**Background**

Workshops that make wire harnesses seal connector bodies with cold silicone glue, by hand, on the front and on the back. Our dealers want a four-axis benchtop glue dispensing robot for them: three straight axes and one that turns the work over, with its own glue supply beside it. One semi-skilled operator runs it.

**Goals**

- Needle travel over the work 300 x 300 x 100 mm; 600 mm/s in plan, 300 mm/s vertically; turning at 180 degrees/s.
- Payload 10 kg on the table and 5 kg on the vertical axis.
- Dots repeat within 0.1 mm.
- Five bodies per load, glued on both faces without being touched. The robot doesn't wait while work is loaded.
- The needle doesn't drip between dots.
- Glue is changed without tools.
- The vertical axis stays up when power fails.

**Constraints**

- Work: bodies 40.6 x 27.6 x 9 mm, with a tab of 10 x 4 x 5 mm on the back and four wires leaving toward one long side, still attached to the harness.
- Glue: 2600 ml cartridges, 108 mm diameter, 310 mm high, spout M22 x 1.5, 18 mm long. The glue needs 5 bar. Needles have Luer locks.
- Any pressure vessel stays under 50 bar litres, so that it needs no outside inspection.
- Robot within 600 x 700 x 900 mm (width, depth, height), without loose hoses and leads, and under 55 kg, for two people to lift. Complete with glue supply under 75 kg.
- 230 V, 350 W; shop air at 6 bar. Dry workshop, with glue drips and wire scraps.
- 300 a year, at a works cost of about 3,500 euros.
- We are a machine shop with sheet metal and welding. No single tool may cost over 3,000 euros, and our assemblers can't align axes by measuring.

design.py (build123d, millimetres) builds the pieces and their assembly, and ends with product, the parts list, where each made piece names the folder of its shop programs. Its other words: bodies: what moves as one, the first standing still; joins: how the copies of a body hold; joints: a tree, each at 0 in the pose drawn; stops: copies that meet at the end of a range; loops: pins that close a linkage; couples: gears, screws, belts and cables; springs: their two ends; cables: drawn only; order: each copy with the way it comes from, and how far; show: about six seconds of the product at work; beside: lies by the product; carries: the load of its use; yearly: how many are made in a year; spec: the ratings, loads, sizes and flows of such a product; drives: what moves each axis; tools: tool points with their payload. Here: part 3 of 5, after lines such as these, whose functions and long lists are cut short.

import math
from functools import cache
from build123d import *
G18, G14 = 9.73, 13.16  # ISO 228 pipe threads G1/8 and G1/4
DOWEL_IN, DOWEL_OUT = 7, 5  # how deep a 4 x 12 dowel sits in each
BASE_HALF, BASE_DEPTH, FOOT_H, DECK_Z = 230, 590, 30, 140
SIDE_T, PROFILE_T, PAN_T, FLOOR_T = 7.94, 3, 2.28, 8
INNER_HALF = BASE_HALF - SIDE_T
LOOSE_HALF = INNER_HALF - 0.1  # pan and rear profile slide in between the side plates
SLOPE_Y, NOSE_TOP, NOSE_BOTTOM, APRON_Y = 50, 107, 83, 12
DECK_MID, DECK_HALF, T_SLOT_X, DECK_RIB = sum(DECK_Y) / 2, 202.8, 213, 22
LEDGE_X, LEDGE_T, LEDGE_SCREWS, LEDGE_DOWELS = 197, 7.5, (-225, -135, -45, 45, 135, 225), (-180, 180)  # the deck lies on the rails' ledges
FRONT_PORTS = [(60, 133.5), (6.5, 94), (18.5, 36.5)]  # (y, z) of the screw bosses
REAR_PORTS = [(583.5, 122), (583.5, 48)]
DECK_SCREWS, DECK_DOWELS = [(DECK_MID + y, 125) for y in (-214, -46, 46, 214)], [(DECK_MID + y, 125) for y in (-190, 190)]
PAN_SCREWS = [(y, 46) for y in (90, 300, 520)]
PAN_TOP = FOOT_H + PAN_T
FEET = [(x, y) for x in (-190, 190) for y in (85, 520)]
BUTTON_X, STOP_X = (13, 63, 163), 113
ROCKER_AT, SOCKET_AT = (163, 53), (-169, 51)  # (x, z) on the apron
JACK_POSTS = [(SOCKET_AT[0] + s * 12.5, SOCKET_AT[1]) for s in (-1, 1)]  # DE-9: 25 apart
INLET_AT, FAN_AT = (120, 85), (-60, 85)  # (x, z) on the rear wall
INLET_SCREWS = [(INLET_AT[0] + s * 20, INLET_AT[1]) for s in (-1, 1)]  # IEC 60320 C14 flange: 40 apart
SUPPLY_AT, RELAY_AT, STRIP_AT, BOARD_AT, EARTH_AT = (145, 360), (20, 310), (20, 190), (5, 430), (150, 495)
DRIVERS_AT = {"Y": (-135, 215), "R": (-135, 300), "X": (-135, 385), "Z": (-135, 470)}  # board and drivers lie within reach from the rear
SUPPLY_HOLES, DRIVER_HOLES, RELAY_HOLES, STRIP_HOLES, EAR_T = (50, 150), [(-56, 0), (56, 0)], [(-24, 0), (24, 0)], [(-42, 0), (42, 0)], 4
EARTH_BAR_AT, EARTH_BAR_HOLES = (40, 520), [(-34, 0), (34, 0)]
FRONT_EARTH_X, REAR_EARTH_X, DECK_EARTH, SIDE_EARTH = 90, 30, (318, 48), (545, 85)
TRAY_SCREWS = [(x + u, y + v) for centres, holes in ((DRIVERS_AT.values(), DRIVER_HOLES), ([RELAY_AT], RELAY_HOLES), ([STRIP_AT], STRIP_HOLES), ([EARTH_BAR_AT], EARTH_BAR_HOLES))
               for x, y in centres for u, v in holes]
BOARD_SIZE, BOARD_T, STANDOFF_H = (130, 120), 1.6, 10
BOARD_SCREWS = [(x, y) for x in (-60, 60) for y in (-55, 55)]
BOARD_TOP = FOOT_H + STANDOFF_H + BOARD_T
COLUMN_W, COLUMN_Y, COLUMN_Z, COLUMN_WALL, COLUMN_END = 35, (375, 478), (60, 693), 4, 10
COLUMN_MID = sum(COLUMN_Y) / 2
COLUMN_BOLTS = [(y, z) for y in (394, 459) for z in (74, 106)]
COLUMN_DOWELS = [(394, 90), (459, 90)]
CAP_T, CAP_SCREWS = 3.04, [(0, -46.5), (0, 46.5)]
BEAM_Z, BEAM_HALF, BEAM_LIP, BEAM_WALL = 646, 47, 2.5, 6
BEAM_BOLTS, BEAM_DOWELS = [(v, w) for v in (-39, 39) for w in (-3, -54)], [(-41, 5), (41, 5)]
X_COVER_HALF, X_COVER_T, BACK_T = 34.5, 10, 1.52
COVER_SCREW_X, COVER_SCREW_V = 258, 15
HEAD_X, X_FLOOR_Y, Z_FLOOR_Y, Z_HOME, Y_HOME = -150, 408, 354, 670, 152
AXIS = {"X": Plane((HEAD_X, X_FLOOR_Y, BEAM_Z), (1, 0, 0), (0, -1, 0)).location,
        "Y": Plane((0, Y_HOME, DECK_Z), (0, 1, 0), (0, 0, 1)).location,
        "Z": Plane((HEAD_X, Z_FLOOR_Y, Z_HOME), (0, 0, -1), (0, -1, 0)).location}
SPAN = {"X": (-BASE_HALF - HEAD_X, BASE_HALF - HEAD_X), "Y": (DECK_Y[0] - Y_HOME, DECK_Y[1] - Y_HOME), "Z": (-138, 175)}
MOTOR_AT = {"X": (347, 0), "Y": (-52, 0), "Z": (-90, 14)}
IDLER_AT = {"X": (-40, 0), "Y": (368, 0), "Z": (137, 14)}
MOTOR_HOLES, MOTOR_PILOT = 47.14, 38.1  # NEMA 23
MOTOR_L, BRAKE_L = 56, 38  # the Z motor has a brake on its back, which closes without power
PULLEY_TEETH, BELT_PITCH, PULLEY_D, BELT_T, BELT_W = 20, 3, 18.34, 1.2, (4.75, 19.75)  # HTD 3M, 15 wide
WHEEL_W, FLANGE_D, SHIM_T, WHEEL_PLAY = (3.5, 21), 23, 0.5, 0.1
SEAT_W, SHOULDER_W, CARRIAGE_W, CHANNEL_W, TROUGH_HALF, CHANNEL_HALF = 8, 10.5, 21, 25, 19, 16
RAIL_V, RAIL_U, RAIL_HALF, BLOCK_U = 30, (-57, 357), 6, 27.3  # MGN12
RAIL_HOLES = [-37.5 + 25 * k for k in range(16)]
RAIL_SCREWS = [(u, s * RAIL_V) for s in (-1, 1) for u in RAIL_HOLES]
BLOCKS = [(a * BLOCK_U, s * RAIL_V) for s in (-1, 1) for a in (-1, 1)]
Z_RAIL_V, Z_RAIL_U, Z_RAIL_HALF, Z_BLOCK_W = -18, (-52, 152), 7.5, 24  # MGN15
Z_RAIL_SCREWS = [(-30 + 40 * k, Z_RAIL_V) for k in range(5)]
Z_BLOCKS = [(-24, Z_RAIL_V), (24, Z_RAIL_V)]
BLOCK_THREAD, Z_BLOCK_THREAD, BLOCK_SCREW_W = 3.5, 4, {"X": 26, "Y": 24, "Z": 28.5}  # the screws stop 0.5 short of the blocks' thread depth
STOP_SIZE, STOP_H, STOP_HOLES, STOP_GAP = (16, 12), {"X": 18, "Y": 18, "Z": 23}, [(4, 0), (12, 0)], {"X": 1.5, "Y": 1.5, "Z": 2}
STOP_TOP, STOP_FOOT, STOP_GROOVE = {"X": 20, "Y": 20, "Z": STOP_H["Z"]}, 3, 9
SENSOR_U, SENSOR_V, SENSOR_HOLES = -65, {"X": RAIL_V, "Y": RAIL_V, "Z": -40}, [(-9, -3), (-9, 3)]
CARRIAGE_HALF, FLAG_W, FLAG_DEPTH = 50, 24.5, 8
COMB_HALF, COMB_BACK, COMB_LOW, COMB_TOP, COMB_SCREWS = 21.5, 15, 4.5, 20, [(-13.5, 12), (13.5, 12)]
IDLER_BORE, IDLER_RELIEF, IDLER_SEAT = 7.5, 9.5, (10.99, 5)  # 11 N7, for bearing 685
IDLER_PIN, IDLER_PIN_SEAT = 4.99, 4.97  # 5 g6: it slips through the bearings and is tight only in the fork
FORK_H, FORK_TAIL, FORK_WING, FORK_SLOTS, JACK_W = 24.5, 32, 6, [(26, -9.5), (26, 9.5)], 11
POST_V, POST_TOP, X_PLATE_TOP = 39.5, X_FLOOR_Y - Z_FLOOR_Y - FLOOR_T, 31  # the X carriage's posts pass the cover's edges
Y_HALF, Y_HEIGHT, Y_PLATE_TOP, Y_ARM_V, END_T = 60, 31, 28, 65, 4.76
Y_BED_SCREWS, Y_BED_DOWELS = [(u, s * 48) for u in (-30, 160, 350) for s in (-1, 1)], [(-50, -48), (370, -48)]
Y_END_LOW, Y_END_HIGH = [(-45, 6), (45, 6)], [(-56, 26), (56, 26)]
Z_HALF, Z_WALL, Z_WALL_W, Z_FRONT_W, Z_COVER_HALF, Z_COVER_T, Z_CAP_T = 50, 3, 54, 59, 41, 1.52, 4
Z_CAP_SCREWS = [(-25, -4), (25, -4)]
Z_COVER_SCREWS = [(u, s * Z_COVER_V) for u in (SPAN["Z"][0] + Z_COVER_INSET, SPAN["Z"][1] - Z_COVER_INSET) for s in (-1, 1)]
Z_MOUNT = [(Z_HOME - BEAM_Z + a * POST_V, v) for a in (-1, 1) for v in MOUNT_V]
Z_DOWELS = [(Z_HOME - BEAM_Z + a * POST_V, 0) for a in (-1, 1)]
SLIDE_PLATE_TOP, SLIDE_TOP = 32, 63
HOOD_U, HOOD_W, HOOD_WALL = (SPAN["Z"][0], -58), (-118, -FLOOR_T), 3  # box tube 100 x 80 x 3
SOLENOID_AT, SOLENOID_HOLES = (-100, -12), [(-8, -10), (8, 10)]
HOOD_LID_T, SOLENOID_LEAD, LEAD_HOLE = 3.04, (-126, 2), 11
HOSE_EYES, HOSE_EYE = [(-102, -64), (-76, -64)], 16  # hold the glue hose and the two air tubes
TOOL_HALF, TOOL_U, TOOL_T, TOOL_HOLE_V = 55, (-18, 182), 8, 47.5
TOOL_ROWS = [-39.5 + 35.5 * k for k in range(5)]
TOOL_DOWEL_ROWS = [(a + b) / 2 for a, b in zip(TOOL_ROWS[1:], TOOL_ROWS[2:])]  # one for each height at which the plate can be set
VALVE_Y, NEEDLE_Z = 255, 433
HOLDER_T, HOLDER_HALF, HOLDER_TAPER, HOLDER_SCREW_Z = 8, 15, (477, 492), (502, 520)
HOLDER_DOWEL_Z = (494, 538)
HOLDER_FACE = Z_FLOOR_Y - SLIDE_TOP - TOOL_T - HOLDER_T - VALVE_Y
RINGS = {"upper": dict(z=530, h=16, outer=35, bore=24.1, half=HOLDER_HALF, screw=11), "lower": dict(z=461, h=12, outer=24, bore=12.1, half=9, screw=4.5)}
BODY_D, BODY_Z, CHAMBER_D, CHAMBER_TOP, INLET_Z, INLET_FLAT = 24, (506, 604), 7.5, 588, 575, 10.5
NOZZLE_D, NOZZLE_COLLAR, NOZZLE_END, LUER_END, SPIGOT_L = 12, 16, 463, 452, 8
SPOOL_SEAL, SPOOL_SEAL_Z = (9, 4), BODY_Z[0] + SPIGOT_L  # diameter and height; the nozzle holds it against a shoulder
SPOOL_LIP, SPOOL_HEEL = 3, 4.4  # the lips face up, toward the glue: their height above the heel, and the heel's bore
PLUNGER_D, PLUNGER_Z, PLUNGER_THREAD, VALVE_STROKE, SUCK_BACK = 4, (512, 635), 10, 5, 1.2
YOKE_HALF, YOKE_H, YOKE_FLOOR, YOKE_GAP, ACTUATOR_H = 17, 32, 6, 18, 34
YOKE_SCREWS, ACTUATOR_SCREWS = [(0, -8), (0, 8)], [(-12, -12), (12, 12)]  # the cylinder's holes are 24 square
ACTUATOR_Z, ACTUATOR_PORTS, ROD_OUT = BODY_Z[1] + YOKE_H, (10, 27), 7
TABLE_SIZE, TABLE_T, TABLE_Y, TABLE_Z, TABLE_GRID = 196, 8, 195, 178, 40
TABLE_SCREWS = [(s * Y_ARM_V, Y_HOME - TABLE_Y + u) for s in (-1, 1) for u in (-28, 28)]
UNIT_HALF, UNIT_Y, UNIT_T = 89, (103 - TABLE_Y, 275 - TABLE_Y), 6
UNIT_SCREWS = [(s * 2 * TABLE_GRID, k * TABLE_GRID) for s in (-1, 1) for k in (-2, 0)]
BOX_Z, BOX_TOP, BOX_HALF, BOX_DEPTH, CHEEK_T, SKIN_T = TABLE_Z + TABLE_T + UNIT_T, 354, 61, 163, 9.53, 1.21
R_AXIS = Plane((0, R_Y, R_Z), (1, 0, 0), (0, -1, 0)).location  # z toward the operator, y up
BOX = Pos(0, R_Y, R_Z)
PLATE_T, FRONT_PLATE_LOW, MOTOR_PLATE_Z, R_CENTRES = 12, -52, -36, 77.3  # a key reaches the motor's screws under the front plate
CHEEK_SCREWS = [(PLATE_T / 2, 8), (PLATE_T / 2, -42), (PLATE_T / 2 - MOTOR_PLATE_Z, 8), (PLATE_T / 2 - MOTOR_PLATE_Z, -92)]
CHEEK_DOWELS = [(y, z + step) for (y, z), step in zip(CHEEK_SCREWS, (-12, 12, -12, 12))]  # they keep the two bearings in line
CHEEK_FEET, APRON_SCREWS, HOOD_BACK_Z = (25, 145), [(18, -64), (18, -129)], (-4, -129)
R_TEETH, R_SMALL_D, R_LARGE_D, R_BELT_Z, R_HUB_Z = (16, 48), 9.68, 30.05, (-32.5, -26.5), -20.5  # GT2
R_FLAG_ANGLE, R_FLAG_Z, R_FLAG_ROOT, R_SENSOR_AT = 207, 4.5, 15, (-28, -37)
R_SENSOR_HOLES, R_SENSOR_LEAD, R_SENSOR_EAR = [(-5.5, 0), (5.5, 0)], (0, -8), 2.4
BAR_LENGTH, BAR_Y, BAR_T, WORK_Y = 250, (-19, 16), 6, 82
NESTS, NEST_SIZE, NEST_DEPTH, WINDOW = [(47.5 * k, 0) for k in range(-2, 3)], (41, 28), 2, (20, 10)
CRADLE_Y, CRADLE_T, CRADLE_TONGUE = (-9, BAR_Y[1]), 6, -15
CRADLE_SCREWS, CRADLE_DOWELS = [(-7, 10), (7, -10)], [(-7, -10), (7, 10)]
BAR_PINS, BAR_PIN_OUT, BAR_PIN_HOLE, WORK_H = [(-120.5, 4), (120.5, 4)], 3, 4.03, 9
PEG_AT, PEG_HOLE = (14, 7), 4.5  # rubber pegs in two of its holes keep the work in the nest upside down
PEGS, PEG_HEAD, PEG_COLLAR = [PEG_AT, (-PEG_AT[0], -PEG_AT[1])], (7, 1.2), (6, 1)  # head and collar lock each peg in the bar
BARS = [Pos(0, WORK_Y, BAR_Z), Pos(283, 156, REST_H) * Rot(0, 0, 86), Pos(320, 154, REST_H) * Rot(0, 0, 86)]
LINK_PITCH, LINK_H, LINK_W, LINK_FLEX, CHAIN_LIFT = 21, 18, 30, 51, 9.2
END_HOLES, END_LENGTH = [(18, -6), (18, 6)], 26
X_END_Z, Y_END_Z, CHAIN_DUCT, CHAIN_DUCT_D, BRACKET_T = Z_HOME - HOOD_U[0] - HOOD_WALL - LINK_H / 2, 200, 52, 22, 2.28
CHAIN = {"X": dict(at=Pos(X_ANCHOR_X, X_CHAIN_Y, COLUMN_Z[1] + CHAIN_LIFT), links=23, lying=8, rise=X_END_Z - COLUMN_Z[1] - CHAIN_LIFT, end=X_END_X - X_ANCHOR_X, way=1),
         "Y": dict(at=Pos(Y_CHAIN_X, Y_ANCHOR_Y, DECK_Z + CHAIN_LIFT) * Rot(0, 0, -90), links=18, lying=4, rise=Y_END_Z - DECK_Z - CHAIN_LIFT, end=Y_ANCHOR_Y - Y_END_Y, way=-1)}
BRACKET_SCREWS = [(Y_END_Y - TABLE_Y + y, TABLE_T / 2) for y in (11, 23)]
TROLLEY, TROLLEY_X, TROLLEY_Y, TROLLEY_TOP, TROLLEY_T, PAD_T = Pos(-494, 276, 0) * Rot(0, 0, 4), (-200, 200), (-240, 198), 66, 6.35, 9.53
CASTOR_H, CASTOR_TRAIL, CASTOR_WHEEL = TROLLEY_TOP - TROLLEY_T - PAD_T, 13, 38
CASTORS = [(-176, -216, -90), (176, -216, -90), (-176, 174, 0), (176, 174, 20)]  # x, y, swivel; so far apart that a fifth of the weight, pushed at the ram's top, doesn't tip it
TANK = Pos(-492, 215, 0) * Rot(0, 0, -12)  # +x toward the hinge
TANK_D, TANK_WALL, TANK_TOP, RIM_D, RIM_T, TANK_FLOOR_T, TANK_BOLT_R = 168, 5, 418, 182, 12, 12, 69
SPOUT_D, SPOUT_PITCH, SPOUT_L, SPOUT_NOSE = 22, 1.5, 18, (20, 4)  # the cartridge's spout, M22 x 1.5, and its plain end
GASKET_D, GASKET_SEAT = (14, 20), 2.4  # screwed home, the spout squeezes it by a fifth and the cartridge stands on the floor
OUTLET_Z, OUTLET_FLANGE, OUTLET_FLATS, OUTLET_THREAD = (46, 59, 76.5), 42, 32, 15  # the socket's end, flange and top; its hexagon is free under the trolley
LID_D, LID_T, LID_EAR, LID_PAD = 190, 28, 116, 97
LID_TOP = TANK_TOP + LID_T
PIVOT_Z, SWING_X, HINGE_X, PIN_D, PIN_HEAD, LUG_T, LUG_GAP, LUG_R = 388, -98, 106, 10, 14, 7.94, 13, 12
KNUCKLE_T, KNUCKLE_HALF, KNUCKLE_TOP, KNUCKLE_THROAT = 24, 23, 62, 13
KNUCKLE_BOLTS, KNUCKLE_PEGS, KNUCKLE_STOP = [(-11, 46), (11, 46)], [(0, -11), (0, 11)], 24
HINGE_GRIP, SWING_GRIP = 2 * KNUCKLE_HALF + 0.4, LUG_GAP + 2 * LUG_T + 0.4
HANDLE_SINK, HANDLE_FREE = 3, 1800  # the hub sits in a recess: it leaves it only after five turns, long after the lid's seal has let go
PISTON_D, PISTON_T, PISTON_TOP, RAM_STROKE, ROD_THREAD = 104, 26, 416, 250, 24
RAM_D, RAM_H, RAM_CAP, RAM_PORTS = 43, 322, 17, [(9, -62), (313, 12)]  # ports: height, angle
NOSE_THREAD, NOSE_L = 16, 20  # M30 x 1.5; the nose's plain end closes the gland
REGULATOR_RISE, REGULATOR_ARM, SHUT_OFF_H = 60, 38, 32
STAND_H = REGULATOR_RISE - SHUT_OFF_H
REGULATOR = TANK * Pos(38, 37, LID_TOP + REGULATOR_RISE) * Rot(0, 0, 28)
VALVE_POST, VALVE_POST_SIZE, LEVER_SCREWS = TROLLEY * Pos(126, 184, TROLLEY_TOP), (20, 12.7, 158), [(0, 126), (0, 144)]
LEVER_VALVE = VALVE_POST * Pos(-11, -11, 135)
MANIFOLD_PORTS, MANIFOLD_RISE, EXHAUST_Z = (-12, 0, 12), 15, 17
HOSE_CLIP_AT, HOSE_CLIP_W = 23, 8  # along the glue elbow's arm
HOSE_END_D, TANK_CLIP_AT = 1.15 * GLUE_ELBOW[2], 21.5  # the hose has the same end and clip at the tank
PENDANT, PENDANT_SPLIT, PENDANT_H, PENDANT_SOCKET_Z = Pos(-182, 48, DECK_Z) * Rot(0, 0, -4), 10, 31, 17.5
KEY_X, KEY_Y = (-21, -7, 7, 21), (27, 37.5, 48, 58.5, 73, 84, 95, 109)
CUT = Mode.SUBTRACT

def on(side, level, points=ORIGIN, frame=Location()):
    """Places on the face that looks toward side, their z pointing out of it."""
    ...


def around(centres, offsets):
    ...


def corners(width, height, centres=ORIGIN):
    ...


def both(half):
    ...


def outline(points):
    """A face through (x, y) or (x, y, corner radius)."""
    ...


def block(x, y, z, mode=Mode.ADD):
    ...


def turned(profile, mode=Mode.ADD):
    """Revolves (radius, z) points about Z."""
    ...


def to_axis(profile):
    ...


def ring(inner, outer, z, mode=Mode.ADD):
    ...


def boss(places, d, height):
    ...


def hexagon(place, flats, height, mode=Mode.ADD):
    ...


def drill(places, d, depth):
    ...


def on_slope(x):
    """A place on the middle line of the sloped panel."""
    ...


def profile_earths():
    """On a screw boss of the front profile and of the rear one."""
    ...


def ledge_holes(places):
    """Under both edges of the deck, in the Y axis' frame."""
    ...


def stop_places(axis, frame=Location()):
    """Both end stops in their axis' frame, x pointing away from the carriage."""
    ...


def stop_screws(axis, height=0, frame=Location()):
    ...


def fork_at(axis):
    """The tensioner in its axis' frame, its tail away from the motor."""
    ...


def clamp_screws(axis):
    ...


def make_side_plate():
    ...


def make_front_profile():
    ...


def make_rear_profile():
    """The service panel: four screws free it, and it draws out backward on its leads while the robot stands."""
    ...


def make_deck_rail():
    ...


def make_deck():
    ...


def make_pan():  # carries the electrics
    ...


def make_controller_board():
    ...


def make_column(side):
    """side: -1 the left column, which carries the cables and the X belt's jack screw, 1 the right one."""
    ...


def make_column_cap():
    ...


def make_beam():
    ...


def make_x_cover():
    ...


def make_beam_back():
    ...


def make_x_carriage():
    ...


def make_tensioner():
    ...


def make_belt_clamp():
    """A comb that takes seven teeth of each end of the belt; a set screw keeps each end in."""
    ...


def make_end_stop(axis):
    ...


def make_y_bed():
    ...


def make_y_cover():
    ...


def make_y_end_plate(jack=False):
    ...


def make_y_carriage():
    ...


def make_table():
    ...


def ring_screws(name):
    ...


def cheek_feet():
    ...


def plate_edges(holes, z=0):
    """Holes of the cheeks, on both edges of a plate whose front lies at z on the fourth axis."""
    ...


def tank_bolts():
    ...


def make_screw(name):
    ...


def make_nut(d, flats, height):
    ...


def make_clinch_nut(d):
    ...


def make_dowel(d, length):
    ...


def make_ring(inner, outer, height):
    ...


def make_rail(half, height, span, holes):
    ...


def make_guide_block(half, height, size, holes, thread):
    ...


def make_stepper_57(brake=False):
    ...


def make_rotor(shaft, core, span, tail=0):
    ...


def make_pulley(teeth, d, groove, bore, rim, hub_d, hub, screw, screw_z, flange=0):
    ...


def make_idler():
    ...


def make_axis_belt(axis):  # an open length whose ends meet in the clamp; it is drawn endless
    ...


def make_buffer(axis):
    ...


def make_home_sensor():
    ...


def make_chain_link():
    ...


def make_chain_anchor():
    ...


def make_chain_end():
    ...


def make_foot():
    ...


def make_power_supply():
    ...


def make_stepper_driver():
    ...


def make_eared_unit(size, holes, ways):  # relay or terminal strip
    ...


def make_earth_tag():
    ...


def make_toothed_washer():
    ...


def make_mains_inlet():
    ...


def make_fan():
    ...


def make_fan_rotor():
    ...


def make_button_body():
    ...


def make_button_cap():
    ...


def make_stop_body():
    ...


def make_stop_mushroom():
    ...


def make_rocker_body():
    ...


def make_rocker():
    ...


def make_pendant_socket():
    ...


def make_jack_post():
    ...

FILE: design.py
def make_lead_plug():
    with BuildPart() as p:
        with BuildSketch(Plane.XZ):
            add(outline([(0, 0), (16.5, 0), (16.5, 16, 2), (9.5, 17, 2), (8, 30, 3), (0, 30)]))
            mirror(about=Plane.YZ)
        extrude(amount=7.5, both=True)
        chamfer(p.faces().filter_by(Axis.Y).edges(), 1)
        turned([(0, 30), (5, 30), (3.6, 42), (0, 42)])
        boss(on("+z", 15, [(-12.8, 0), (12.8, 0)]), 5.5, 17)  # thumb screws
        with BuildSketch():
            RectangleRounded(19, 10.6, 3)
            RectangleRounded(16.36, 7.96, 2, mode=CUT)
        extrude(amount=-5.5)
    return p.part


def pendant_plan():
    half = [(38, 0, 14), (40, 66, 50), (54, 102, 30), (53, 190, 16)]
    return outline(half + [(-x, y, r) for x, y, r in half[::-1]])


def make_pendant_back():
    with BuildPart() as p:
        extrude(pendant_plan(), PENDANT_SPLIT, (0, 0, 1))
        fillet(p.edges().group_by(Axis.Z)[0], 6)
    return p.part


def make_pendant_front():
    with BuildPart() as p:
        extrude(Pos(0, 0, PENDANT_SPLIT) * pendant_plan(), PENDANT_H - PENDANT_SPLIT, (0, 0, 1))
        fillet(p.edges().group_by(Axis.Z)[-1], 7)
        with BuildSketch(Plane.XY.offset(PENDANT_H)):
            add(outline([(31, 17, 4), (32, 100, 8), (42, 118, 8), (42, 179, 5), (-42, 179, 5), (-42, 118, 8), (-32, 100, 8), (-31, 17, 4)]))
        extrude(amount=-1, mode=CUT)
        with BuildSketch(Plane.XZ):  # sunk DE-9 socket
            with Locations((0, PENDANT_SOCKET_Z)):
                RectangleRounded(20, 11.6, 3)
                RectangleRounded(16.4, 8, 2, mode=CUT)
        extrude(amount=-6, mode=CUT)
    return p.part


def make_pad(width, height, thickness):
    with BuildPart() as p:
        with BuildSketch():
            RectangleRounded(width, height, 1.5)
        extrude(amount=thickness)
    return p.part


# ---------------------------------------------------------------- bought: air and glue
# Each screwed fitting comes with a sealing ring under its hexagon, which is left off
def make_valve_cylinder():
    with BuildPart() as p:
        with BuildSketch():
            RectangleRounded(2 * YOKE_HALF, 2 * YOKE_HALF, 3)
            with Locations(corners(18, 2 * YOKE_HALF)):
                Rectangle(3, 6, mode=CUT)  # switch grooves
        extrude(amount=ACTUATOR_H)
        ring(0, 19, (8, 29), CUT)
        ring(0, 20, (18 - VALVE_STROKE, 25), CUT)
        drill(on("-z", 0), 8.06, 8)
        drill(on("-z", 0, ACTUATOR_SCREWS), 3.4, ACTUATOR_H)
        ports = on("-y", -YOKE_HALF, [(0, z) for z in ACTUATOR_PORTS])
        drill(ports, 5, 5)
        drill(ports, 2, 8)
    return p.part


def make_valve_piston():
    with BuildPart() as p:
        ring(0, 8, (-ROD_OUT, 18))
        ring(0, 19.94, (18, 25))
        drill(on("-z", -ROD_OUT), 4, 8)
    return p.part


def make_spool_seal():  # its spring and the groove between its lips are left off
    with BuildPart() as p:
        ring(PLUNGER_D, SPOOL_SEAL[0], (0, SPOOL_SEAL[1]))
        drill(on("-z", 0), SPOOL_HEEL, SPOOL_LIP)
    return p.part


def make_elbow(thread, stud, size, rise, arm, bore, end=None):
    """Its stud points to -z and its tube leaves toward +x."""
    with BuildPart() as p:
        boss(on("-z", 0), thread, stud)
        hexagon(Location(), size, 0.3 * size)
        ring(0, 0.85 * size, (0, rise))
        block(both(0.48 * size), both(0.48 * size), (rise - 0.48 * size, rise + 0.48 * size))
        boss(on("+x", 0, [(0, rise)]), 0.85 * size, arm)
        boss(on("+x", 0.7 * arm, [(0, rise)]), end or 1.15 * size, 0.3 * arm)
        drill(on("-z", -stud), bore, stud + rise + 0.6 * bore)
        drill(on("+x", arm, [(0, rise)]), 0.9 * bore, arm)
    return p.part


def make_hose_clip():
    """Round the hose's end, which is drawn as part of the elbow."""
    d = HOSE_END_D
    with BuildPart() as p:
        ring(d, d + 1.2, (0, HOSE_CLIP_W))
        block((-6, 6), (-d / 2 - 6.5, -d / 2 - 0.1), (0, HOSE_CLIP_W))
        head = on("-x", -6, [(-d / 2 - 3.5, HOSE_CLIP_W / 2)])
        boss(head, 5, 9)
        hexagon(head[0] * Pos(0, 0, 9), 7, 4.5)
    return p.part


def make_straight_fitting(throttle=False):
    """With throttle: a swivelling needle valve that meters the air going in."""
    with BuildPart() as p:
        turned([(2, -7), (G18 / 2, -7), (G18 / 2, 0), (5.5, 0), (5.5, 14), (2, 14)])
        hexagon(Location(), 12, 6)
        if throttle:  # its needle points backward
            boss(on("+x", 4, [(0, 10)]), 4, 12)
            boss(on("+x", 12, [(0, 10)]), 7, 4)
        drill(on("+z", 14), 4, 21)
    return p.part


def make_silencer():
    with BuildPart() as p:
        boss(on("-z", 0), G18, 6)
        hexagon(Location(), 13, 4)
        turned([(0, 4), (5.5, 4), (5.5, 6.5, 1.5), (0, 6.5)])
    return p.part


def make_air_manifold():
    """A banjo with three tube ports, which look backward."""
    with BuildPart() as p:
        boss(on("-z", 0), G18, 7)
        hexagon(Location(), 13, 5)
        ring(0, 11, (0, MANIFOLD_RISE))
        block(both(6), both(18), (MANIFOLD_RISE - 6, MANIFOLD_RISE + 6))
        boss(on("+x", 6, [(y, MANIFOLD_RISE) for y in MANIFOLD_PORTS]), 10, 6)
    return p.part


def make_needle():
    with BuildPart() as p:
        end = NEEDLE_Z - LUER_END
        turned([(0.6, end), (0.83, end), (0.83, -6), (2, -5), (3, 2), (3.9, 2), (3.9, 8), (2.24, 8), (2, 0), (0.6, -2)])
    return p.part


def make_luer_lock():  # 6 % cone and locking collar, ISO 80369-7
    with BuildPart() as p:
        end = LUER_END - NOZZLE_END
        turned([(1, 6), (3, 6), (3, 0), (5, 0), (5, -9), (3.9, -9), (3.9, -2), (2.27, -2), (2, end), (1, end)])
    return p.part


def make_grommet(hole, wall, leads=()):
    """Slit, so that it goes round leads that have their plugs on; with leads, as (offset, diameter), it is closed and grips them."""
    r = hole / 2
    with BuildPart() as p:
        turned(to_axis([(r + 1.5, -2, 1), (r + 1.5, 0), (r, 0), (r, wall), (r + 0.6, wall), (r - 0.3, wall + 2)]))
        for y, d in leads or [(0, hole - 4)]:
            drill(on("-z", -2, [(0, y)]), d, wall + 4)
    return p.part


def make_solenoid_valve():
    with BuildPart() as p:
        block(both(13.5), (-28, 24), (-18, 0))
        block(both(11), (24, 56), (-22, 0))  # coil
        boss(on("+x", 13.5, [(-18, -9), (-4, -9)]) + on("-z", -18, [(0, -20)]), 10, 10)  # push-in ports
        drill(on("+z", 0, SOLENOID_HOLES), 3.4, 18)
    return p.part


def ram_port(k):
    height, angle = RAM_PORTS[k]
    return on("+x", RAM_D / 2, [(0, height)], Rot(0, 0, angle))


def make_ram_nose():
    with BuildPart() as p:
        ring(16.06, 28, (-NOSE_L, 0))
        ring(16.06, 30, (-NOSE_THREAD, 0))
        ring(16.06, RAM_D, (0, RAM_CAP))
        ring(16.06, 40, (0, RAM_CAP + 6))
        drill(ram_port(0), G18, 9)
    return p.part


def make_ram_tail():
    with BuildPart() as p:
        ring(0, RAM_D, (RAM_H - RAM_CAP, RAM_H))
        chamfer(p.edges().sort_by(Axis.Z)[-1], 2)
        ring(0, 40, (RAM_H - RAM_CAP - 6, RAM_H - RAM_CAP))
        with Locations(Rot(0, 0, 36)):
            block(both(11.5), both(7), (RAM_H, RAM_H + 29))
            drill(on("-y", -7, [(0, RAM_H + 16)]), 12, 14)
        drill(ram_port(1), G18, 9)
    return p.part


def make_ram_rod():
    shoulder = PISTON_TOP - LID_TOP
    with BuildPart() as p:
        ring(0, 12, (shoulder - ROD_THREAD, shoulder))
        turned(to_axis([(7, shoulder), (8, shoulder + 2), (8, RAM_CAP + 6 + RAM_STROKE)]))
        ring(0, 39.9, (RAM_CAP + 6 + RAM_STROKE, RAM_H - RAM_CAP - 6))
    return p.part


def make_relief_valve():
    with BuildPart() as p:
        boss(on("-z", 0), G18, 7)
        hexagon(Location(), 14, 10)
        ring(0, 3, (10, 38))
    return p.part


def make_relief_cap():
    with BuildPart() as p:
        turned([(1.5, 10), (9, 10), (9, 22), (8, 23), (8, 31, 2), (1.5, 31)])
    return p.part


def make_vent_valve():
    with BuildPart() as p:
        turned([(0, -7), (G18 / 2, -7), (G18 / 2, 0), (6, 0), (6, 16), (8.5, 17), (8.5, 28), (5.5, 30), (5.5, 34), (6.5, 34), (6.5, 38), (0, 38)])
        hexagon(Location(), 14, 8)
    return p.part


def make_shut_off():
    """Its sleeve, slid down, shuts the regulator off and vents the tank; the regulator keeps its setting."""
    with BuildPart() as p:
        turned(to_axis([(G18 / 2, -7), (G18 / 2, 0), (6, 0), (6, 11), (8.5, 12), (8.5, 25), (7, 26), (7, SHUT_OFF_H)]))
        hexagon(Location(), 14, 7)
        drill(on("+z", SHUT_OFF_H), G18, 8)
        drill(on("+z", SHUT_OFF_H), 6, SHUT_OFF_H + 7)
    return p.part


def make_regulator_stand():
    with BuildPart() as p:
        boss(on("-z", 0), G18, 7)
        hexagon(Location(), 14, 7)
        ring(0, 12, (0, STAND_H))
        block(both(7), (20 - REGULATOR_ARM, 7), (STAND_H - 7, STAND_H + 7))
        boss(on("-y", 20 - REGULATOR_ARM, [(0, STAND_H)]), G18, 7)
        drill(on("-z", -7), 6, STAND_H + 11)
        drill(on("-y", 13 - REGULATOR_ARM, [(0, STAND_H)]), 5, REGULATOR_ARM - 13)
    return p.part


def regulator_ports():
    return on("-y", -20) + on("+y", 20) + on("+z", 20)


def make_regulator():
    with BuildPart() as p:
        block((-16, 9), both(20), both(20))
        chamfer(p.edges().filter_by(Axis.X), 5)
        boss(on("-x", -16), 24, 5)
        drill(regulator_ports(), G18, 8)
    return p.part


def make_regulator_knob():
    with BuildPart() as p:
        turned([(0, 0), (20, 0), (20, 12), (17, 14), (17, 17), (20, 17), (20, 23), (16, 24), (15, 66, 6), (0, 66)])
        with Locations((0, 0, 44)), PolarLocations(16, 12):
            Box(3, 2, 30, mode=CUT)
    return p.part


def make_gauge():
    with BuildPart() as p:
        turned([(0, -7), (G18 / 2, -7), (G18 / 2, 0), (6, 0), (6, 10), (21.5, 10, 2), (21.5, 24), (0, 24)])
        hexagon(Location(), 13, 8)
    return p.part


def make_gauge_bezel():
    with BuildPart() as p:
        turned([(0, 24), (21.5, 24), (21.5, 21), (22.5, 21), (22.5, 34, 1.5), (19.5, 34), (19.5, 32), (0, 32)])
        with Locations((0, 0, 32)), PolarLocations(16, 11, -45, 297):
            Box(4, 0.6, 0.6, mode=CUT)
        block((-3, 13), both(0.5), (32, 32.5))
    return p.part


def lever_ports():
    return on("-x", -18, [(0, 12), (0, -3)]) + on("+x", 18, [(0, 0), (0, -EXHAUST_Z), (0, EXHAUST_Z)])


def make_lever_valve():
    with BuildPart() as p:
        block(both(18), both(11), (-26, 27))
        chamfer(p.edges().filter_by(Axis.Y), 2)
        drill(on("-y", -11, [(11, -9), (11, 9)]), 4.5, 22)
        drill(on("-y", -11, [(-8, -14)]), 3.4, 22)
        drill(lever_ports(), G18, 8)
    return p.part

def make_valve_lever():
    with BuildPart() as p:
        block(both(16), both(11), (27, 41))
        turned([(0, 41), (10, 41), (8, 50), (4.5, 56), (4.5, 64), (8.5, 68, 2), (8.5, 78, 4), (0, 78)])
    return p.part


def make_swing_bolt():
    with BuildPart() as p:
        boss(on("+y", -6), 20, 12)
        ring(0, 10, (0, 80))
        drill(on("+y", 6), PIN_D + 0.1, 12)
    return p.part


def make_castor_fork():
    axle = [(CASTOR_TRAIL, CASTOR_WHEEL / 2)]
    with BuildPart() as p:
        with BuildSketch(Plane.XZ):
            add(outline([(-14, 43), (CASTOR_TRAIL - 5, 13, 4), (CASTOR_TRAIL + 6, 13, 4), (18, 43)]))
        extrude(amount=16, both=True)
        block(both(40), both(14), (0, 41), CUT)
        turned([(0, 43), (17, 43), (17, 47), (12, CASTOR_H), (4, CASTOR_H), (4, CASTOR_H + 9), (0, CASTOR_H + 9)])
        boss(on("+y", -17.5, axle), 6, 35)
    return p.part


def make_castor_wheel():
    with BuildPart() as p:
        turned([(3.03, -13.5), (CASTOR_WHEEL / 2, -13.5, 7), (CASTOR_WHEEL / 2, 13.5, 7), (3.03, 13.5)])
    return p.part


# ---------------------------------------------------------------- the work
def make_cartridge():  # its follower and glue are left off
    bore, nose = GASKET_D[0] / 2, SPOUT_NOSE[1] - SPOUT_L
    with BuildPart() as p:
        turned([(bore, -SPOUT_L), (SPOUT_NOSE[0] / 2, -SPOUT_L), (SPOUT_NOSE[0] / 2, nose), (SPOUT_D / 2, nose), (SPOUT_D / 2, 0), (54, 0), (54, 310), (52.5, 310), (52.5, 2), (bore, 2)])
    return p.part


def make_terminal():
    with BuildPart() as p:
        with BuildSketch():
            RectangleRounded(NEST_SIZE[0] - 0.4, NEST_SIZE[1] - 0.4, 5)
        extrude(amount=WORK_H)
        fillet(p.edges().group_by(Axis.Z)[-1], 1.5)
        block(both(5), both(2), (-5, 0))
        block(both(5), both(3), (WORK_H - 2, WORK_H), CUT)
        drill(on("+z", WORK_H, corners(2 * PEG_AT[0], 2 * PEG_AT[1])), PEG_HOLE, WORK_H)
    return p.part


def make_nest_peg():
    (head, low), (collar, t), floor = PEG_HEAD, PEG_COLLAR, BAR_T - NEST_DEPTH
    with BuildPart() as p:
        turned(to_axis([(head / 2, 0), (head / 2, low), (PEG_HOLE / 2, low), (PEG_HOLE / 2, floor - t), (collar / 2, floor - t), (2.5, floor), (2.5, 7.5), (1.8, 9)]))
    return p.part


def make_harness_plug():
    with BuildPart() as p:
        Box(9, 9, 6)
        block(both(2), (-5.5, 0), both(2))
    return p.part


# ---------------------------------------------------------------- how the cable chains lie
def bisect_root(f, low, high):
    for _ in range(26):
        mid = (low + high) / 2
        low, high = (low, mid) if f(mid) > 0 else (mid, high)
    return low


@cache
def chain_pivots(axis, travel=0):
    """(x, z) of every pivot from the anchor on: a lower run, a half circle, an upper run."""
    c = CHAIN[axis]
    r = c["rise"] / 2

    def laid(bend):
        def at(s):
            turn = min(max((s - bend) / r, 0), math.pi)
            return (min(s, bend) + r * math.sin(turn) - max(s - bend - math.pi * r, 0), r - r * math.cos(turn))
        run = [0]
        for _ in range(c["links"]):
            run.append(bisect_root(lambda s: math.dist(at(s), at(run[-1])) - LINK_PITCH, run[-1], run[-1] + 2 * LINK_PITCH))
        return [at(s) for s in run]
    return laid(bisect_root(lambda bend: laid(bend)[-1][0] - c["end"] - c["way"] * travel, 0, c["links"] * LINK_PITCH))


def chain_slopes(axis, travel=0):
    pivots = chain_pivots(axis, travel)
    return [abs(math.degrees(math.atan2(b[1] - a[1], b[0] - a[0]))) for a, b in zip(pivots, pivots[1:])]


def chain_bends(axis, travel=0):
    slopes = [0, *chain_slopes(axis, travel)]
    return {k: slopes[k] - slopes[k - 1] for k in range(CHAIN[axis]["lying"] + 1, len(slopes))}


def chain_places(axis):
    return [CHAIN[axis]["at"] * Pos(x, 0, z) * Rot(0, -slope, 0) for (x, z), slope in zip(chain_pivots(axis), chain_slopes(axis))]


# ---------------------------------------------------------------- places
AXES = "XYZ"
CARRIER, MOVER = {"X": "frame", "Y": "frame", "Z": "head"}, {"X": "head", "Y": "table", "Z": "slide"}
COLUMNS = [Pos(x, 0, 0) for x in both(BASE_HALF + COLUMN_W / 2)]
DECK_RAILS = [Pos(0, DECK_MID, DECK_Z) * Rot(0, 0, turn) for turn in (90, -90)]
MOTOR = {a: AXIS[a] * Pos(*MOTOR_AT[a], -FLOOR_T) * Rot(0, 0, -90 * (a == "X")) for a in AXES}
FORK = {a: AXIS[a] * fork_at(a) for a in AXES}
BELT = {a: AXIS[a] * Pos(*min(MOTOR_AT[a], IDLER_AT[a])) for a in AXES}
SENSOR = {a: AXIS[a] * Pos(SENSOR_U, SENSOR_V[a], SEAT_W) for a in AXES}
IDLER_BEARINGS = [FORK[a] * Pos(0, 0, w) for a in AXES for w in (WHEEL_W[0], WHEEL_W[1] - 5)]
CHAIN_END = {a: c["at"] * Pos(c["end"], 0, c["rise"]) * Rot(0, 180, 0) for a, c in CHAIN.items()}
X_COVER, BEAM_BACK = on("-y", COLUMN_Y[0], [(0, BEAM_Z)])[0], on("+y", COLUMN_Y[1], [(0, BEAM_Z)])[0]
SOLENOID = AXIS["Z"] * Pos(*SOLENOID_AT, HOOD_W[0] - HOOD_LID_T)
GROMMET = AXIS["Z"] * Pos(*SOLENOID_LEAD, HOOD_W[0] - HOOD_LID_T)
VALVE = Pos(HEAD_X, VALVE_Y, 0)
ACTUATOR = VALVE * Pos(0, 0, ACTUATOR_Z)
VALVE_ELBOWS = [at * Rot(0, 0, 132) for at in on("-y", -YOKE_HALF, [(0, z) for z in ACTUATOR_PORTS], ACTUATOR)]
GLUE_INLET = on("-x", -INLET_FLAT, [(0, INLET_Z)], VALVE)[0] * Rot(0, 0, -90)
TABLE = Pos(0, TABLE_Y, TABLE_Z)
R_MOTOR = R_AXIS * Pos(0, -R_CENTRES, MOTOR_PLATE_Z - PLATE_T) * Rot(0, 0, 90)
R_BEARINGS = [R_AXIS * Pos(0, 0, z) for z in (-8, MOTOR_PLATE_Z - PLATE_T)]
TERMINALS = [at for bar in (BARS[0], BARS[2]) for at in on("+z", BAR_T - NEST_DEPTH, NESTS, bar)]
SOCKET, ROCKER = on("-y", APRON_Y, [SOCKET_AT, ROCKER_AT])
INLET, FAN = on("+y", BASE_DEPTH, [INLET_AT])[0], on("-y", BASE_DEPTH - PROFILE_T, [FAN_AT])[0]
LEAD_PLUGS = [SOCKET * Pos(0, 0, 7), on("-y", 0, [(0, PENDANT_SOCKET_Z)], PENDANT)[0]]
LID = TANK * Pos(0, 0, LID_TOP)
HINGE, SWING, HANDLE = TANK * Pos(HINGE_X, 0, PIVOT_Z), TANK * Pos(SWING_X, 0, PIVOT_Z), LID * Pos(SWING_X, 0, -HANDLE_SINK)
PINS = [on("+y", -HINGE_GRIP / 2, frame=HINGE)[0], on("+y", -SWING_GRIP / 2, frame=SWING)[0]]
RAM_ELBOWS = [LID * ram_port(0)[0] * Rot(0, 0, 45), LID * ram_port(1)[0] * Rot(0, 0, -90)]
TANK_OUTLET = on("-z", OUTLET_Z[0], frame=TANK)[0] * Rot(0, 0, -100)
LEVER_PORTS = [LEVER_VALVE * at for at in lever_ports()]
REGULATOR_INLET, GAUGE = REGULATOR * regulator_ports()[0], REGULATOR * regulator_ports()[2]
EARTHED = ("pan", "front", "rear", "deck", "left", "right")
EARTH_TAGS = [Pos(*EARTH_AT, PAN_TOP), *profile_earths(), *on("-z", -FLOOR_T, [DECK_EARTH], AXIS["Y"]), *on("+x", -INNER_HALF, [SIDE_EARTH]), *on("-x", INNER_HALF, [SIDE_EARTH])]
CLAMP = {a: AXIS[a] * Pos(0, MOTOR_AT[a][1]) for a in AXES}
HOSE_GUIDES = on("+z", HOOD_W[0] - HOOD_LID_T, HOSE_EYES, AXIS["Z"])
CASTOR_PLACES = [TROLLEY * Pos(x, y, 0) * Rot(0, 0, swivel) for x, y, swivel in CASTORS]

# what each set of screws does: piece, body, places; set screws, spring posts, hood studs, chain nuts and all screws that travel get medium thread locker
SCREWS = {
    "supply": ("Button screw M4x5", "frame", on("-z", FOOT_H, corners(*SUPPLY_HOLES, [SUPPLY_AT]))),
    "tray": ("Button screw M4x8", "frame", on("+z", PAN_TOP + EAR_T, TRAY_SCREWS)),
    **{f"{name} earth": ("Button screw M4x8", "frame", [at * Pos(0, 0, 1.5)]) for name, at in zip(EARTHED, EARTH_TAGS)},
    "board": ("Button screw M3x8", "frame", on("+z", BOARD_TOP, around([BOARD_AT], BOARD_SCREWS))),
    "inlet": ("Button screw M3x8", "frame", on("+y", BASE_DEPTH + 3, INLET_SCREWS)),
    "fan": ("Cap screw M3x18", "frame", on("+z", 15, corners(50, 50), FAN)),
    "left side": ("Button screw M5x16", "frame", on("-x", -BASE_HALF, FRONT_PORTS + DECK_SCREWS)),
    "right side": ("Button screw M5x16", "frame", on("+x", BASE_HALF, FRONT_PORTS + DECK_SCREWS)),
    "rear": ("Button screw M5x16", "frame", on("-x", -BASE_HALF, REAR_PORTS) + on("+x", BASE_HALF, REAR_PORTS)),
    "deck": ("Cap screw M3x12", "frame", on("-z", -FLOOR_T - LEDGE_T, ledge_holes(LEDGE_SCREWS), AXIS["Y"])),
    "pan": ("Button screw M5x12", "frame", on("-x", -BASE_HALF, PAN_SCREWS) + on("+x", BASE_HALF, PAN_SCREWS)),
    "left column": ("Cap screw M8x12", "frame", on("-x", -BASE_HALF - COLUMN_WALL, COLUMN_BOLTS)),
    "right column": ("Cap screw M8x12", "frame", on("+x", BASE_HALF + COLUMN_WALL, COLUMN_BOLTS)),
    "beam left": ("Cap screw M6x16", "frame", on("-x", SPAN["X"][0] - COLUMN_WALL, BEAM_BOLTS, AXIS["X"])),
    "beam right": ("Cap screw M6x16", "frame", on("+x", SPAN["X"][1] + COLUMN_WALL, BEAM_BOLTS, AXIS["X"])),
    "column caps": ("Button screw M4x10", "frame", [at for c in COLUMNS for at in on("+z", COLUMN_Z[1] + CAP_T, around([(0, COLUMN_MID)], CAP_SCREWS), c)]),
    "X cover": ("Button screw M3x16", "frame", on("+z", X_COVER_T, corners(2 * COVER_SCREW_X, 2 * COVER_SCREW_V), X_COVER)),
    "beam back": ("Button screw M3x8", "frame", on("+z", BACK_T, corners(2 * COVER_SCREW_X, 2 * COVER_SCREW_V), BEAM_BACK)),
    **{f"{a} motor": ("Cap screw M4x12", CARRIER[a], on("-z", -5, corners(MOTOR_HOLES, MOTOR_HOLES), MOTOR[a])) for a in AXES},
    **{f"{a} pulley": ("Set screw M4x5", f"{a} rotor", on("+x", 8.5, [(0, FLOOR_T - 1)], MOTOR[a])) for a in AXES},
    **{f"{a} tensioner": ("Cap screw M4x12", CARRIER[a], on("+z", FORK_WING, FORK_SLOTS, FORK[a])) for a in AXES},
    **{f"{a} jack": ("Cap screw M4x20", CARRIER[a], on("+x", min(abs(u - IDLER_AT[a][0]) for u in SPAN[a]) + wall, [(0, JACK_W)], FORK[a]))
       for a, wall in zip(AXES, (COLUMN_WALL, END_T, Z_CAP_T))},
    **{f"{a} sensor": ("Cap screw M3x8", CARRIER[a], on("+z", 3, SENSOR_HOLES, SENSOR[a])) for a in AXES},
    **{f"{a} clamp": ("Countersunk screw M3x12", MOVER[a], on("+z", top, clamp_screws(a), AXIS[a])) for a, top in zip(AXES, (X_PLATE_TOP, Y_PLATE_TOP, SLIDE_PLATE_TOP))},
    **{f"{a} belt ends": ("Set screw M3x4", MOVER[a], on("+y", PULLEY_D / 2 + BELT_T + 4, COMB_SCREWS, CLAMP[a])) for a in AXES},
    **{f"{a} rails": ("Cap screw M3x10", "frame", on("+z", SEAT_W + 3.5, RAIL_SCREWS, AXIS[a])) for a in "XY"},
    **{f"{a} stops": ("Button screw M4x30" if a == "Z" else "Button screw M4x25", CARRIER[a], stop_screws(a, STOP_H[a], AXIS[a])) for a in AXES},
    "Z rails": ("Cap screw M3x10", "head", on("+z", SEAT_W + 5.5, Z_RAIL_SCREWS, AXIS["Z"])),
    **{f"{a} blocks": (screw, MOVER[a], on("+z", BLOCK_SCREW_W[a], corners(20, 20, BLOCKS), AXIS[a])) for a, screw in (("X", "Cap screw M3x8"), ("Y", "Cap screw M3x6"))},
    "Z blocks": ("Cap screw M3x8", "slide", on("+z", BLOCK_SCREW_W["Z"], corners(20, 25, Z_BLOCKS), AXIS["Z"])),
    **{f"{a} anchor": ("Button screw M3x8", "frame", on("+z", 3 - CHAIN_LIFT, [(-x, y) for x, y in END_HOLES], CHAIN[a]["at"])) for a in "XY"},
    "X chain end": ("Button screw M3x10", "head", on("-z", -LINK_H / 2 - HOOD_WALL, END_HOLES, CHAIN_END["X"])),
    "Y chain end": ("Button screw M3x8", "table", on("-z", -LINK_H / 2 - BRACKET_T, END_HOLES, CHAIN_END["Y"])),
    "Y bed": ("Cap screw M4x12", "frame", on("+z", 5, Y_BED_SCREWS, AXIS["Y"])),
    "Y ends": ("Button screw M4x10", "frame", on("-x", SPAN["Y"][0] - END_T, Y_END_LOW, AXIS["Y"]) + on("+x", SPAN["Y"][1] + END_T, Y_END_LOW, AXIS["Y"])),
    "Y cover": ("Button screw M3x10", "frame", on("-x", SPAN["Y"][0] - END_T, Y_END_HIGH, AXIS["Y"]) + on("+x", SPAN["Y"][1] + END_T, Y_END_HIGH, AXIS["Y"])),
    "Z housing": ("Cap screw M4x16", "head", on("+z", 0, Z_MOUNT, AXIS["Z"])),
    "solenoid": ("Cap screw M3x22", "head", on("-z", -18, SOLENOID_HOLES, SOLENOID)),
    "Z caps": ("Countersunk screw M4x12", "head", on("-x", SPAN["Z"][0] - Z_CAP_T, Z_CAP_SCREWS, AXIS["Z"]) + on("+x", SPAN["Z"][1] + Z_CAP_T, Z_CAP_SCREWS, AXIS["Z"])),
    "Z cover": ("Button screw M3x8", "head", on("+z", Z_FRONT_W, Z_COVER_SCREWS, AXIS["Z"])),
    "tool plate": ("Cap screw M4x12", "slide", on("+z", SLIDE_TOP + 4.2, [(u, v) for u in TOOL_ROWS[1:3] for v in both(TOOL_HOLE_V)], AXIS["Z"])),
    "holder": ("Cap screw M4x12", "slide", on("-y", HOLDER_FACE + 3.8, [(0, z) for z in HOLDER_SCREW_Z], VALVE)),
    "rings": ("Countersunk screw M3x16", "slide", on("+y", HOLDER_FACE + HOLDER_T, ring_screws("upper") + ring_screws("lower"), VALVE)),
    "valve clamp": ("Cap screw M4x8", "slide", [on("-y", -d / 2 - 8, [(0, r["z"] + r["h"] / 2)], VALVE)[0] for r, d in zip(RINGS.values(), (BODY_D, NOZZLE_D))]),
    "yoke": ("Cap screw M3x12", "slide", on("+z", BODY_Z[1] + YOKE_FLOOR, YOKE_SCREWS, VALVE)),
    "valve cylinder": ("Cap screw M3x40", "slide", on("+z", ACTUATOR_H, ACTUATOR_SCREWS, ACTUATOR)),
    "table": ("Cap screw M4x12", "table", on("+z", TABLE_T - 4.5, TABLE_SCREWS, TABLE)),
    "chain bracket": ("Button screw M3x8", "table", on("+x", TABLE_SIZE / 2 + BRACKET_T, BRACKET_SCREWS, TABLE)),
    "unit": ("Countersunk screw M5x12", "table", on("+z", TABLE_T + UNIT_T, UNIT_SCREWS, TABLE)),
    "cheek feet": ("Countersunk screw M4x12", "table", on("-z", TABLE_T, cheek_feet(), TABLE)),
    "cheeks": ("Countersunk screw M4x20", "table", on("-x", -BOX_HALF, CHEEK_SCREWS, BOX) + on("+x", BOX_HALF, CHEEK_SCREWS, BOX)),
    "unit apron": ("Button screw M3x8", "table", on("-x", -BOX_HALF - SKIN_T, APRON_SCREWS, BOX) + on("+x", BOX_HALF + SKIN_T, APRON_SCREWS, BOX)),
    "unit hood": ("Button screw M3x8", "table", on("+y", BOX_DEPTH + SKIN_T, [(x, z) for x in both(BOX_HALF - CHEEK_T / 2) for z in HOOD_BACK_Z], BOX)),
    "R motor": ("Cap screw M3x16", "table", on("+z", PLATE_T, corners(31, 31), R_MOTOR)),
    "R sensor": ("Cap screw M3x8", "table", on("+z", R_SENSOR_EAR, around([R_SENSOR_AT], R_SENSOR_HOLES), R_AXIS)),
    "R small pulley": ("Set screw M3x4", "R rotor", on("+x", 6, [(0, 10.5)], R_MOTOR)),
    "R large pulley": ("Set screw M4x5", "fixture", on("+y", 9.5, [(0, R_HUB_Z)], R_AXIS)),
    "cradle": ("Countersunk screw M3x12", "fixture", on("+z", 0, CRADLE_SCREWS, BARS[0])),
    "tank": ("Cap screw M5x12", "frame", on("-z", TROLLEY_TOP - TROLLEY_T, tank_bolts(), TANK)),
    "lever valve": ("Cap screw M4x30", "frame", on("-y", -22, LEVER_SCREWS, VALVE_POST)),
    "hinge block": ("Cap screw M8x40", "lid", on("+x", LID_PAD - HINGE_X + KNUCKLE_T, KNUCKLE_BOLTS, HINGE)),
    "lid stop": ("Set screw M6x25", "lid", on("+x", RIM_D / 2 - HINGE_X + 25, [(0, KNUCKLE_STOP)], HINGE)),
}

# what each set of 4 x 12 dowels locates: the copy that they are pressed into, its body, places on that copy's face
DOWELS = {
    **{f"{name} rail": (f"Deck rail-{k}", "frame", on("+z", -FLOOR_T, [(u, LEDGE_X) for u in LEDGE_DOWELS], at) + on("+y", INNER_HALF, [(y - DECK_MID, z - DECK_Z) for y, z in DECK_DOWELS], at))
       for k, (name, at) in enumerate(zip(("left", "right"), DECK_RAILS), 1)},
    "Y bed": ("Deck-1", "frame", on("+z", 0, Y_BED_DOWELS, AXIS["Y"])),
    "beam": ("Beam-1", "frame", on("-x", SPAN["X"][0], BEAM_DOWELS, AXIS["X"]) + on("+x", SPAN["X"][1], BEAM_DOWELS, AXIS["X"])),
    "Z housing": ("X carriage-1", "head", on("+z", -FLOOR_T, Z_DOWELS, AXIS["Z"])),
    "tool plate": ("Z slide-1", "slide", on("+z", SLIDE_TOP, [(TOOL_DOWEL_ROWS[0], v) for v in both(TOOL_HOLE_V)], AXIS["Z"])),
    "holder": ("Tool plate-1", "slide", on("-y", HOLDER_FACE + HOLDER_T, [(0, z) for z in HOLDER_DOWEL_Z], VALVE)),
    "bearing plate": ("Bearing plate-1", "table", [R_AXIS * at for at in plate_edges(CHEEK_DOWELS[:2])]),
    "motor plate": ("Motor plate-1", "table", [R_AXIS * at for at in plate_edges(CHEEK_DOWELS[2:])]),
    "cradle": ("Spindle-1", "fixture", on("+z", -CRADLE_T, CRADLE_DOWELS, BARS[0])),
    "hinge block": ("Hinge block-1", "lid", on("+z", KNUCKLE_TOP + DOWEL_IN - 4, KNUCKLE_PEGS, HINGE)),
}


def copies(piece, places):
    return [at * piece for at in places]


def screws(name):
    return copies(make_screw(name), [at for piece, _, places in SCREWS.values() if piece == name for at in places])


def keys(columns, rows):
    return on("+z", PENDANT_H - 1, [(KEY_X[c], KEY_Y[r]) for r in rows for c in columns], PENDANT)


if __name__ == "__main__":
    assembly = Compound(children=[
        *copies(make_side_plate(), [Pos(-BASE_HALF, 0, 0), Pos(INNER_HALF, 0, 0)]),  # Side plate
        Location() * make_front_profile(),  # Front profile-1
        Location() * make_rear_profile(),  # Rear profile-1
        AXIS["Y"] * make_deck(),  # Deck-1
        *copies(make_deck_rail(), DECK_RAILS),  # Deck rail
        *copies(make_dowel(4, 12), [at * Pos(0, 0, -DOWEL_IN) for _, _, places in DOWELS.values() for at in places]),  # Dowel
        Pos(0, 0, FOOT_H) * make_pan(),  # Pan-1
        *copies(make_foot(), on("+z", 0, FEET)),  # Foot
        *copies(make_nut(8, 13, 6.8), on("+z", PAN_TOP, FEET)),  # Foot nut
        Pos(*SUPPLY_AT, PAN_TOP) * make_power_supply(),  # Power supply-1
        *copies(make_stepper_driver(), on("+z", PAN_TOP, DRIVERS_AT.values())),  # Stepper driver
        Pos(*RELAY_AT, PAN_TOP) * make_eared_unit((34, 28, 28), RELAY_HOLES, 2),  # Stop relay-1
        Pos(*STRIP_AT, PAN_TOP) * make_eared_unit((72, 24, 14), STRIP_HOLES, 6),  # Terminal strip-1
        Pos(*EARTH_BAR_AT, PAN_TOP) * make_eared_unit((56, 12, 10), EARTH_BAR_HOLES, 7),  # Earth bar-1
        *copies(make_earth_tag(), EARTH_TAGS),  # Earth tag
        *copies(make_toothed_washer(), [at * Pos(0, 0, 1) for at in EARTH_TAGS]),  # Toothed washer
        *copies(make_clinch_nut(4), on("-z", FOOT_H, TRAY_SCREWS + [EARTH_AT])),  # Tray nut
        *copies(make_clinch_nut(5), on("+x", PAN_T - LOOSE_HALF, PAN_SCREWS) + on("-x", LOOSE_HALF - PAN_T, PAN_SCREWS)),  # Lip nut
        *copies(make_ring(3, 4.2, STANDOFF_H), on("+z", FOOT_H, around([BOARD_AT], BOARD_SCREWS))),  # Standoff
        Pos(*BOARD_AT, BOARD_TOP - BOARD_T) * make_controller_board(),  # Controller board-1
        INLET * make_mains_inlet(),  # Mains inlet-1
        FAN * make_fan(),  # Fan-1
        FAN * make_fan_rotor(),  # Fan rotor-1
        *copies(make_button_body(), map(on_slope, BUTTON_X)),  # Push button
        *copies(make_button_cap(), map(on_slope, BUTTON_X)),  # Button cap
        *copies(make_nut(19, 22, 3), [on_slope(x) * Pos(0, 0, -PROFILE_T - 3) for x in BUTTON_X]),  # Button nut
        on_slope(STOP_X) * make_stop_body(),  # Stop switch-1
        on_slope(STOP_X) * make_stop_mushroom(),  # Stop mushroom-1
        on_slope(STOP_X) * Pos(0, 0, -PROFILE_T - 5) * make_nut(22, 27, 5),  # Stop nut-1
        ROCKER * make_rocker_body(),  # Mains switch-1
        ROCKER * make_rocker(),  # Rocker-1
        SOCKET * make_pendant_socket(),  # Pendant socket-1
        *copies(make_jack_post(), on("-y", APRON_Y - 1, JACK_POSTS)),  # Jack post
        *copies(make_lead_plug(), LEAD_PLUGS),  # Lead plug
        PENDANT * make_pendant_back(),  # Pendant back-1
        PENDANT * make_pendant_front(),  # Pendant front-1
        PENDANT * Pos(0, 150, PENDANT_H - 1) * make_pad(66, 48, 0.6),  # Pendant screen-1
        *copies(make_pad(11.5, 8, 1.6), keys(range(3), range(4))),  # Number key
        *copies(make_pad(11.5, 8, 1.6), keys([3], (0, 1, 2, 3, 5, 6))),  # Menu key
        *copies(make_pad(11.5, 8, 1.6), keys(range(3), (4, 6)) + keys((0, 2), [5])),  # Jog key
        *copies(make_pad(11.5, 8, 1.6), keys([1], [5]) + keys([3], [4])),  # Run key
        *copies(make_pad(15, 8, 1.6), on("+z", PENDANT_H - 1, [(x, KEY_Y[-1]) for x in (KEY_X[0], 0, KEY_X[-1])], PENDANT)),  # Soft key
        COLUMNS[0] * make_column(-1),  # Left column-1
        COLUMNS[1] * make_column(1),  # Right column-1
        *copies(make_dowel(6, 12), on("-x", -INNER_HALF, COLUMN_DOWELS) + on("+x", INNER_HALF, COLUMN_DOWELS)),  # Column dowel
        *copies(make_column_cap(), [c * Pos(0, COLUMN_MID, COLUMN_Z[1]) for c in COLUMNS]),  # Column cap
        AXIS["X"] * make_beam(),  # Beam-1
        X_COVER * make_x_cover(),  # X cover-1
        BEAM_BACK * make_beam_back(),  # Beam back-1
        AXIS["X"] * make_x_carriage(),  # X carriage-1
        *copies(make_rail(RAIL_HALF, 8, RAIL_U, RAIL_HOLES), [AXIS[a] * Pos(0, v, SEAT_W) for a in "XY" for v in both(RAIL_V)]),  # Rail
        *copies(make_guide_block(RAIL_HALF, 8, (45.4, 27, 13), (20, 20), BLOCK_THREAD), [at for a in "XY" for at in on("+z", SEAT_W, BLOCKS, AXIS[a])]),  # Guide block
        AXIS["Z"] * Pos(0, Z_RAIL_V, SEAT_W) * make_rail(Z_RAIL_HALF, 10, Z_RAIL_U, [u for u, _ in Z_RAIL_SCREWS]),  # Z rail-1
        *copies(make_guide_block(Z_RAIL_HALF, 10, (42, 32, 16), (20, 25), Z_BLOCK_THREAD), on("+z", SEAT_W, Z_BLOCKS, AXIS["Z"])),  # Z guide block
        *copies(make_stepper_57(), [MOTOR["X"], MOTOR["Y"]]),  # Axis motor
        *copies(make_rotor(8, 32, (-43.8, -10.2)), [MOTOR["X"], MOTOR["Y"]]),  # Axis rotor
        MOTOR["Z"] * make_stepper_57(brake=True),  # Brake motor-1
        MOTOR["Z"] * make_rotor(8, 32, (-43.8, -10.2), BRAKE_L),  # Brake rotor-1
        *copies(make_pulley(PULLEY_TEETH, PULLEY_D, 2, 8, (4.5, 20), 18, (-5.5, 3.5), 4, -1, FLANGE_D), [at * Pos(0, 0, FLOOR_T) for at in MOTOR.values()]),  # Drive pulley

        BELT["X"] * make_axis_belt("X"),  # X belt-1
        BELT["Y"] * make_axis_belt("Y"),  # Y belt-1
        BELT["Z"] * make_axis_belt("Z"),  # Z belt-1
        *copies(make_belt_clamp(), CLAMP.values()),  # Belt clamp
        *copies(make_tensioner(), FORK.values()),  # Tensioner
        *copies(make_idler(), FORK.values()),  # Idler
        *copies(make_ring(5, 6.9, 5), IDLER_BEARINGS),  # Idler inner ring
        *copies(make_ring(7, 11, 5), IDLER_BEARINGS),  # Idler outer ring
        *copies(make_ring(5.05, 6.9, SHIM_T), [FORK[a] * Pos(0, 0, w) for a in AXES for w in (WHEEL_W[0] - SHIM_T, WHEEL_W[1])]),  # Shim
        *copies(make_ring(5.1, 6.9, WHEEL_W[1] - WHEEL_W[0] - 2 * IDLER_SEAT[1]), [at * Pos(0, 0, WHEEL_W[0] + IDLER_SEAT[1]) for at in FORK.values()]),  # Idler spacer
        *copies(make_dowel(IDLER_PIN, 24), [at * Pos(0, 0, 0.25) for at in FORK.values()]),  # Idler pin
        *copies(make_end_stop("X"), [at for a in "XY" for at in stop_places(a, AXIS[a])]),  # End stop
        *copies(make_end_stop("Z"), stop_places("Z", AXIS["Z"])),  # Z end stop
        *copies(make_buffer("X"), [at * Pos(0, 0, STOP_TOP[a]) for a in "XY" for at in stop_places(a, AXIS[a])]),  # Buffer
        *copies(make_buffer("Z"), [at * Pos(0, 0, STOP_TOP["Z"]) for at in stop_places("Z", AXIS["Z"])]),  # Z buffer
        *copies(make_home_sensor(), SENSOR.values()),  # Home sensor
        *copies(make_dowel(3, 24), [on("-x", FLAG_DEPTH - CARRIAGE_HALF, [(SENSOR_V[a], FLAG_W)], AXIS[a])[0] for a in AXES] + on("+x", R_FLAG_ROOT, [(0, R_FLAG_Z)], R_AXIS * Rot(0, 0, R_FLAG_ANGLE))),  # Home flag
        *copies(make_chain_anchor(), [c["at"] for c in CHAIN.values()]),  # Chain anchor
        *copies(make_chain_link(), chain_places("X")),  # X chain link
        *copies(make_chain_link(), chain_places("Y")),  # Y chain link
        *copies(make_chain_end(), CHAIN_END.values()),  # Chain end
        *copies(make_nut(3, 5.5, 2.4), [at for end in CHAIN_END.values() for at in on("+z", 3 - LINK_H / 2, END_HOLES, end)]),  # Chain nut
        AXIS["Y"] * make_y_bed(),  # Y bed-1
        AXIS["Y"] * make_y_cover(),  # Y cover-1
        AXIS["Y"] * Pos(SPAN["Y"][0] - END_T, 0, 0) * make_y_end_plate(),  # Y front plate-1
        AXIS["Y"] * Pos(SPAN["Y"][1], 0, 0) * make_y_end_plate(jack=True),  # Y rear plate-1
        AXIS["Y"] * make_y_carriage(),  # Y carriage-1
        TABLE * make_table(),  # Table-1
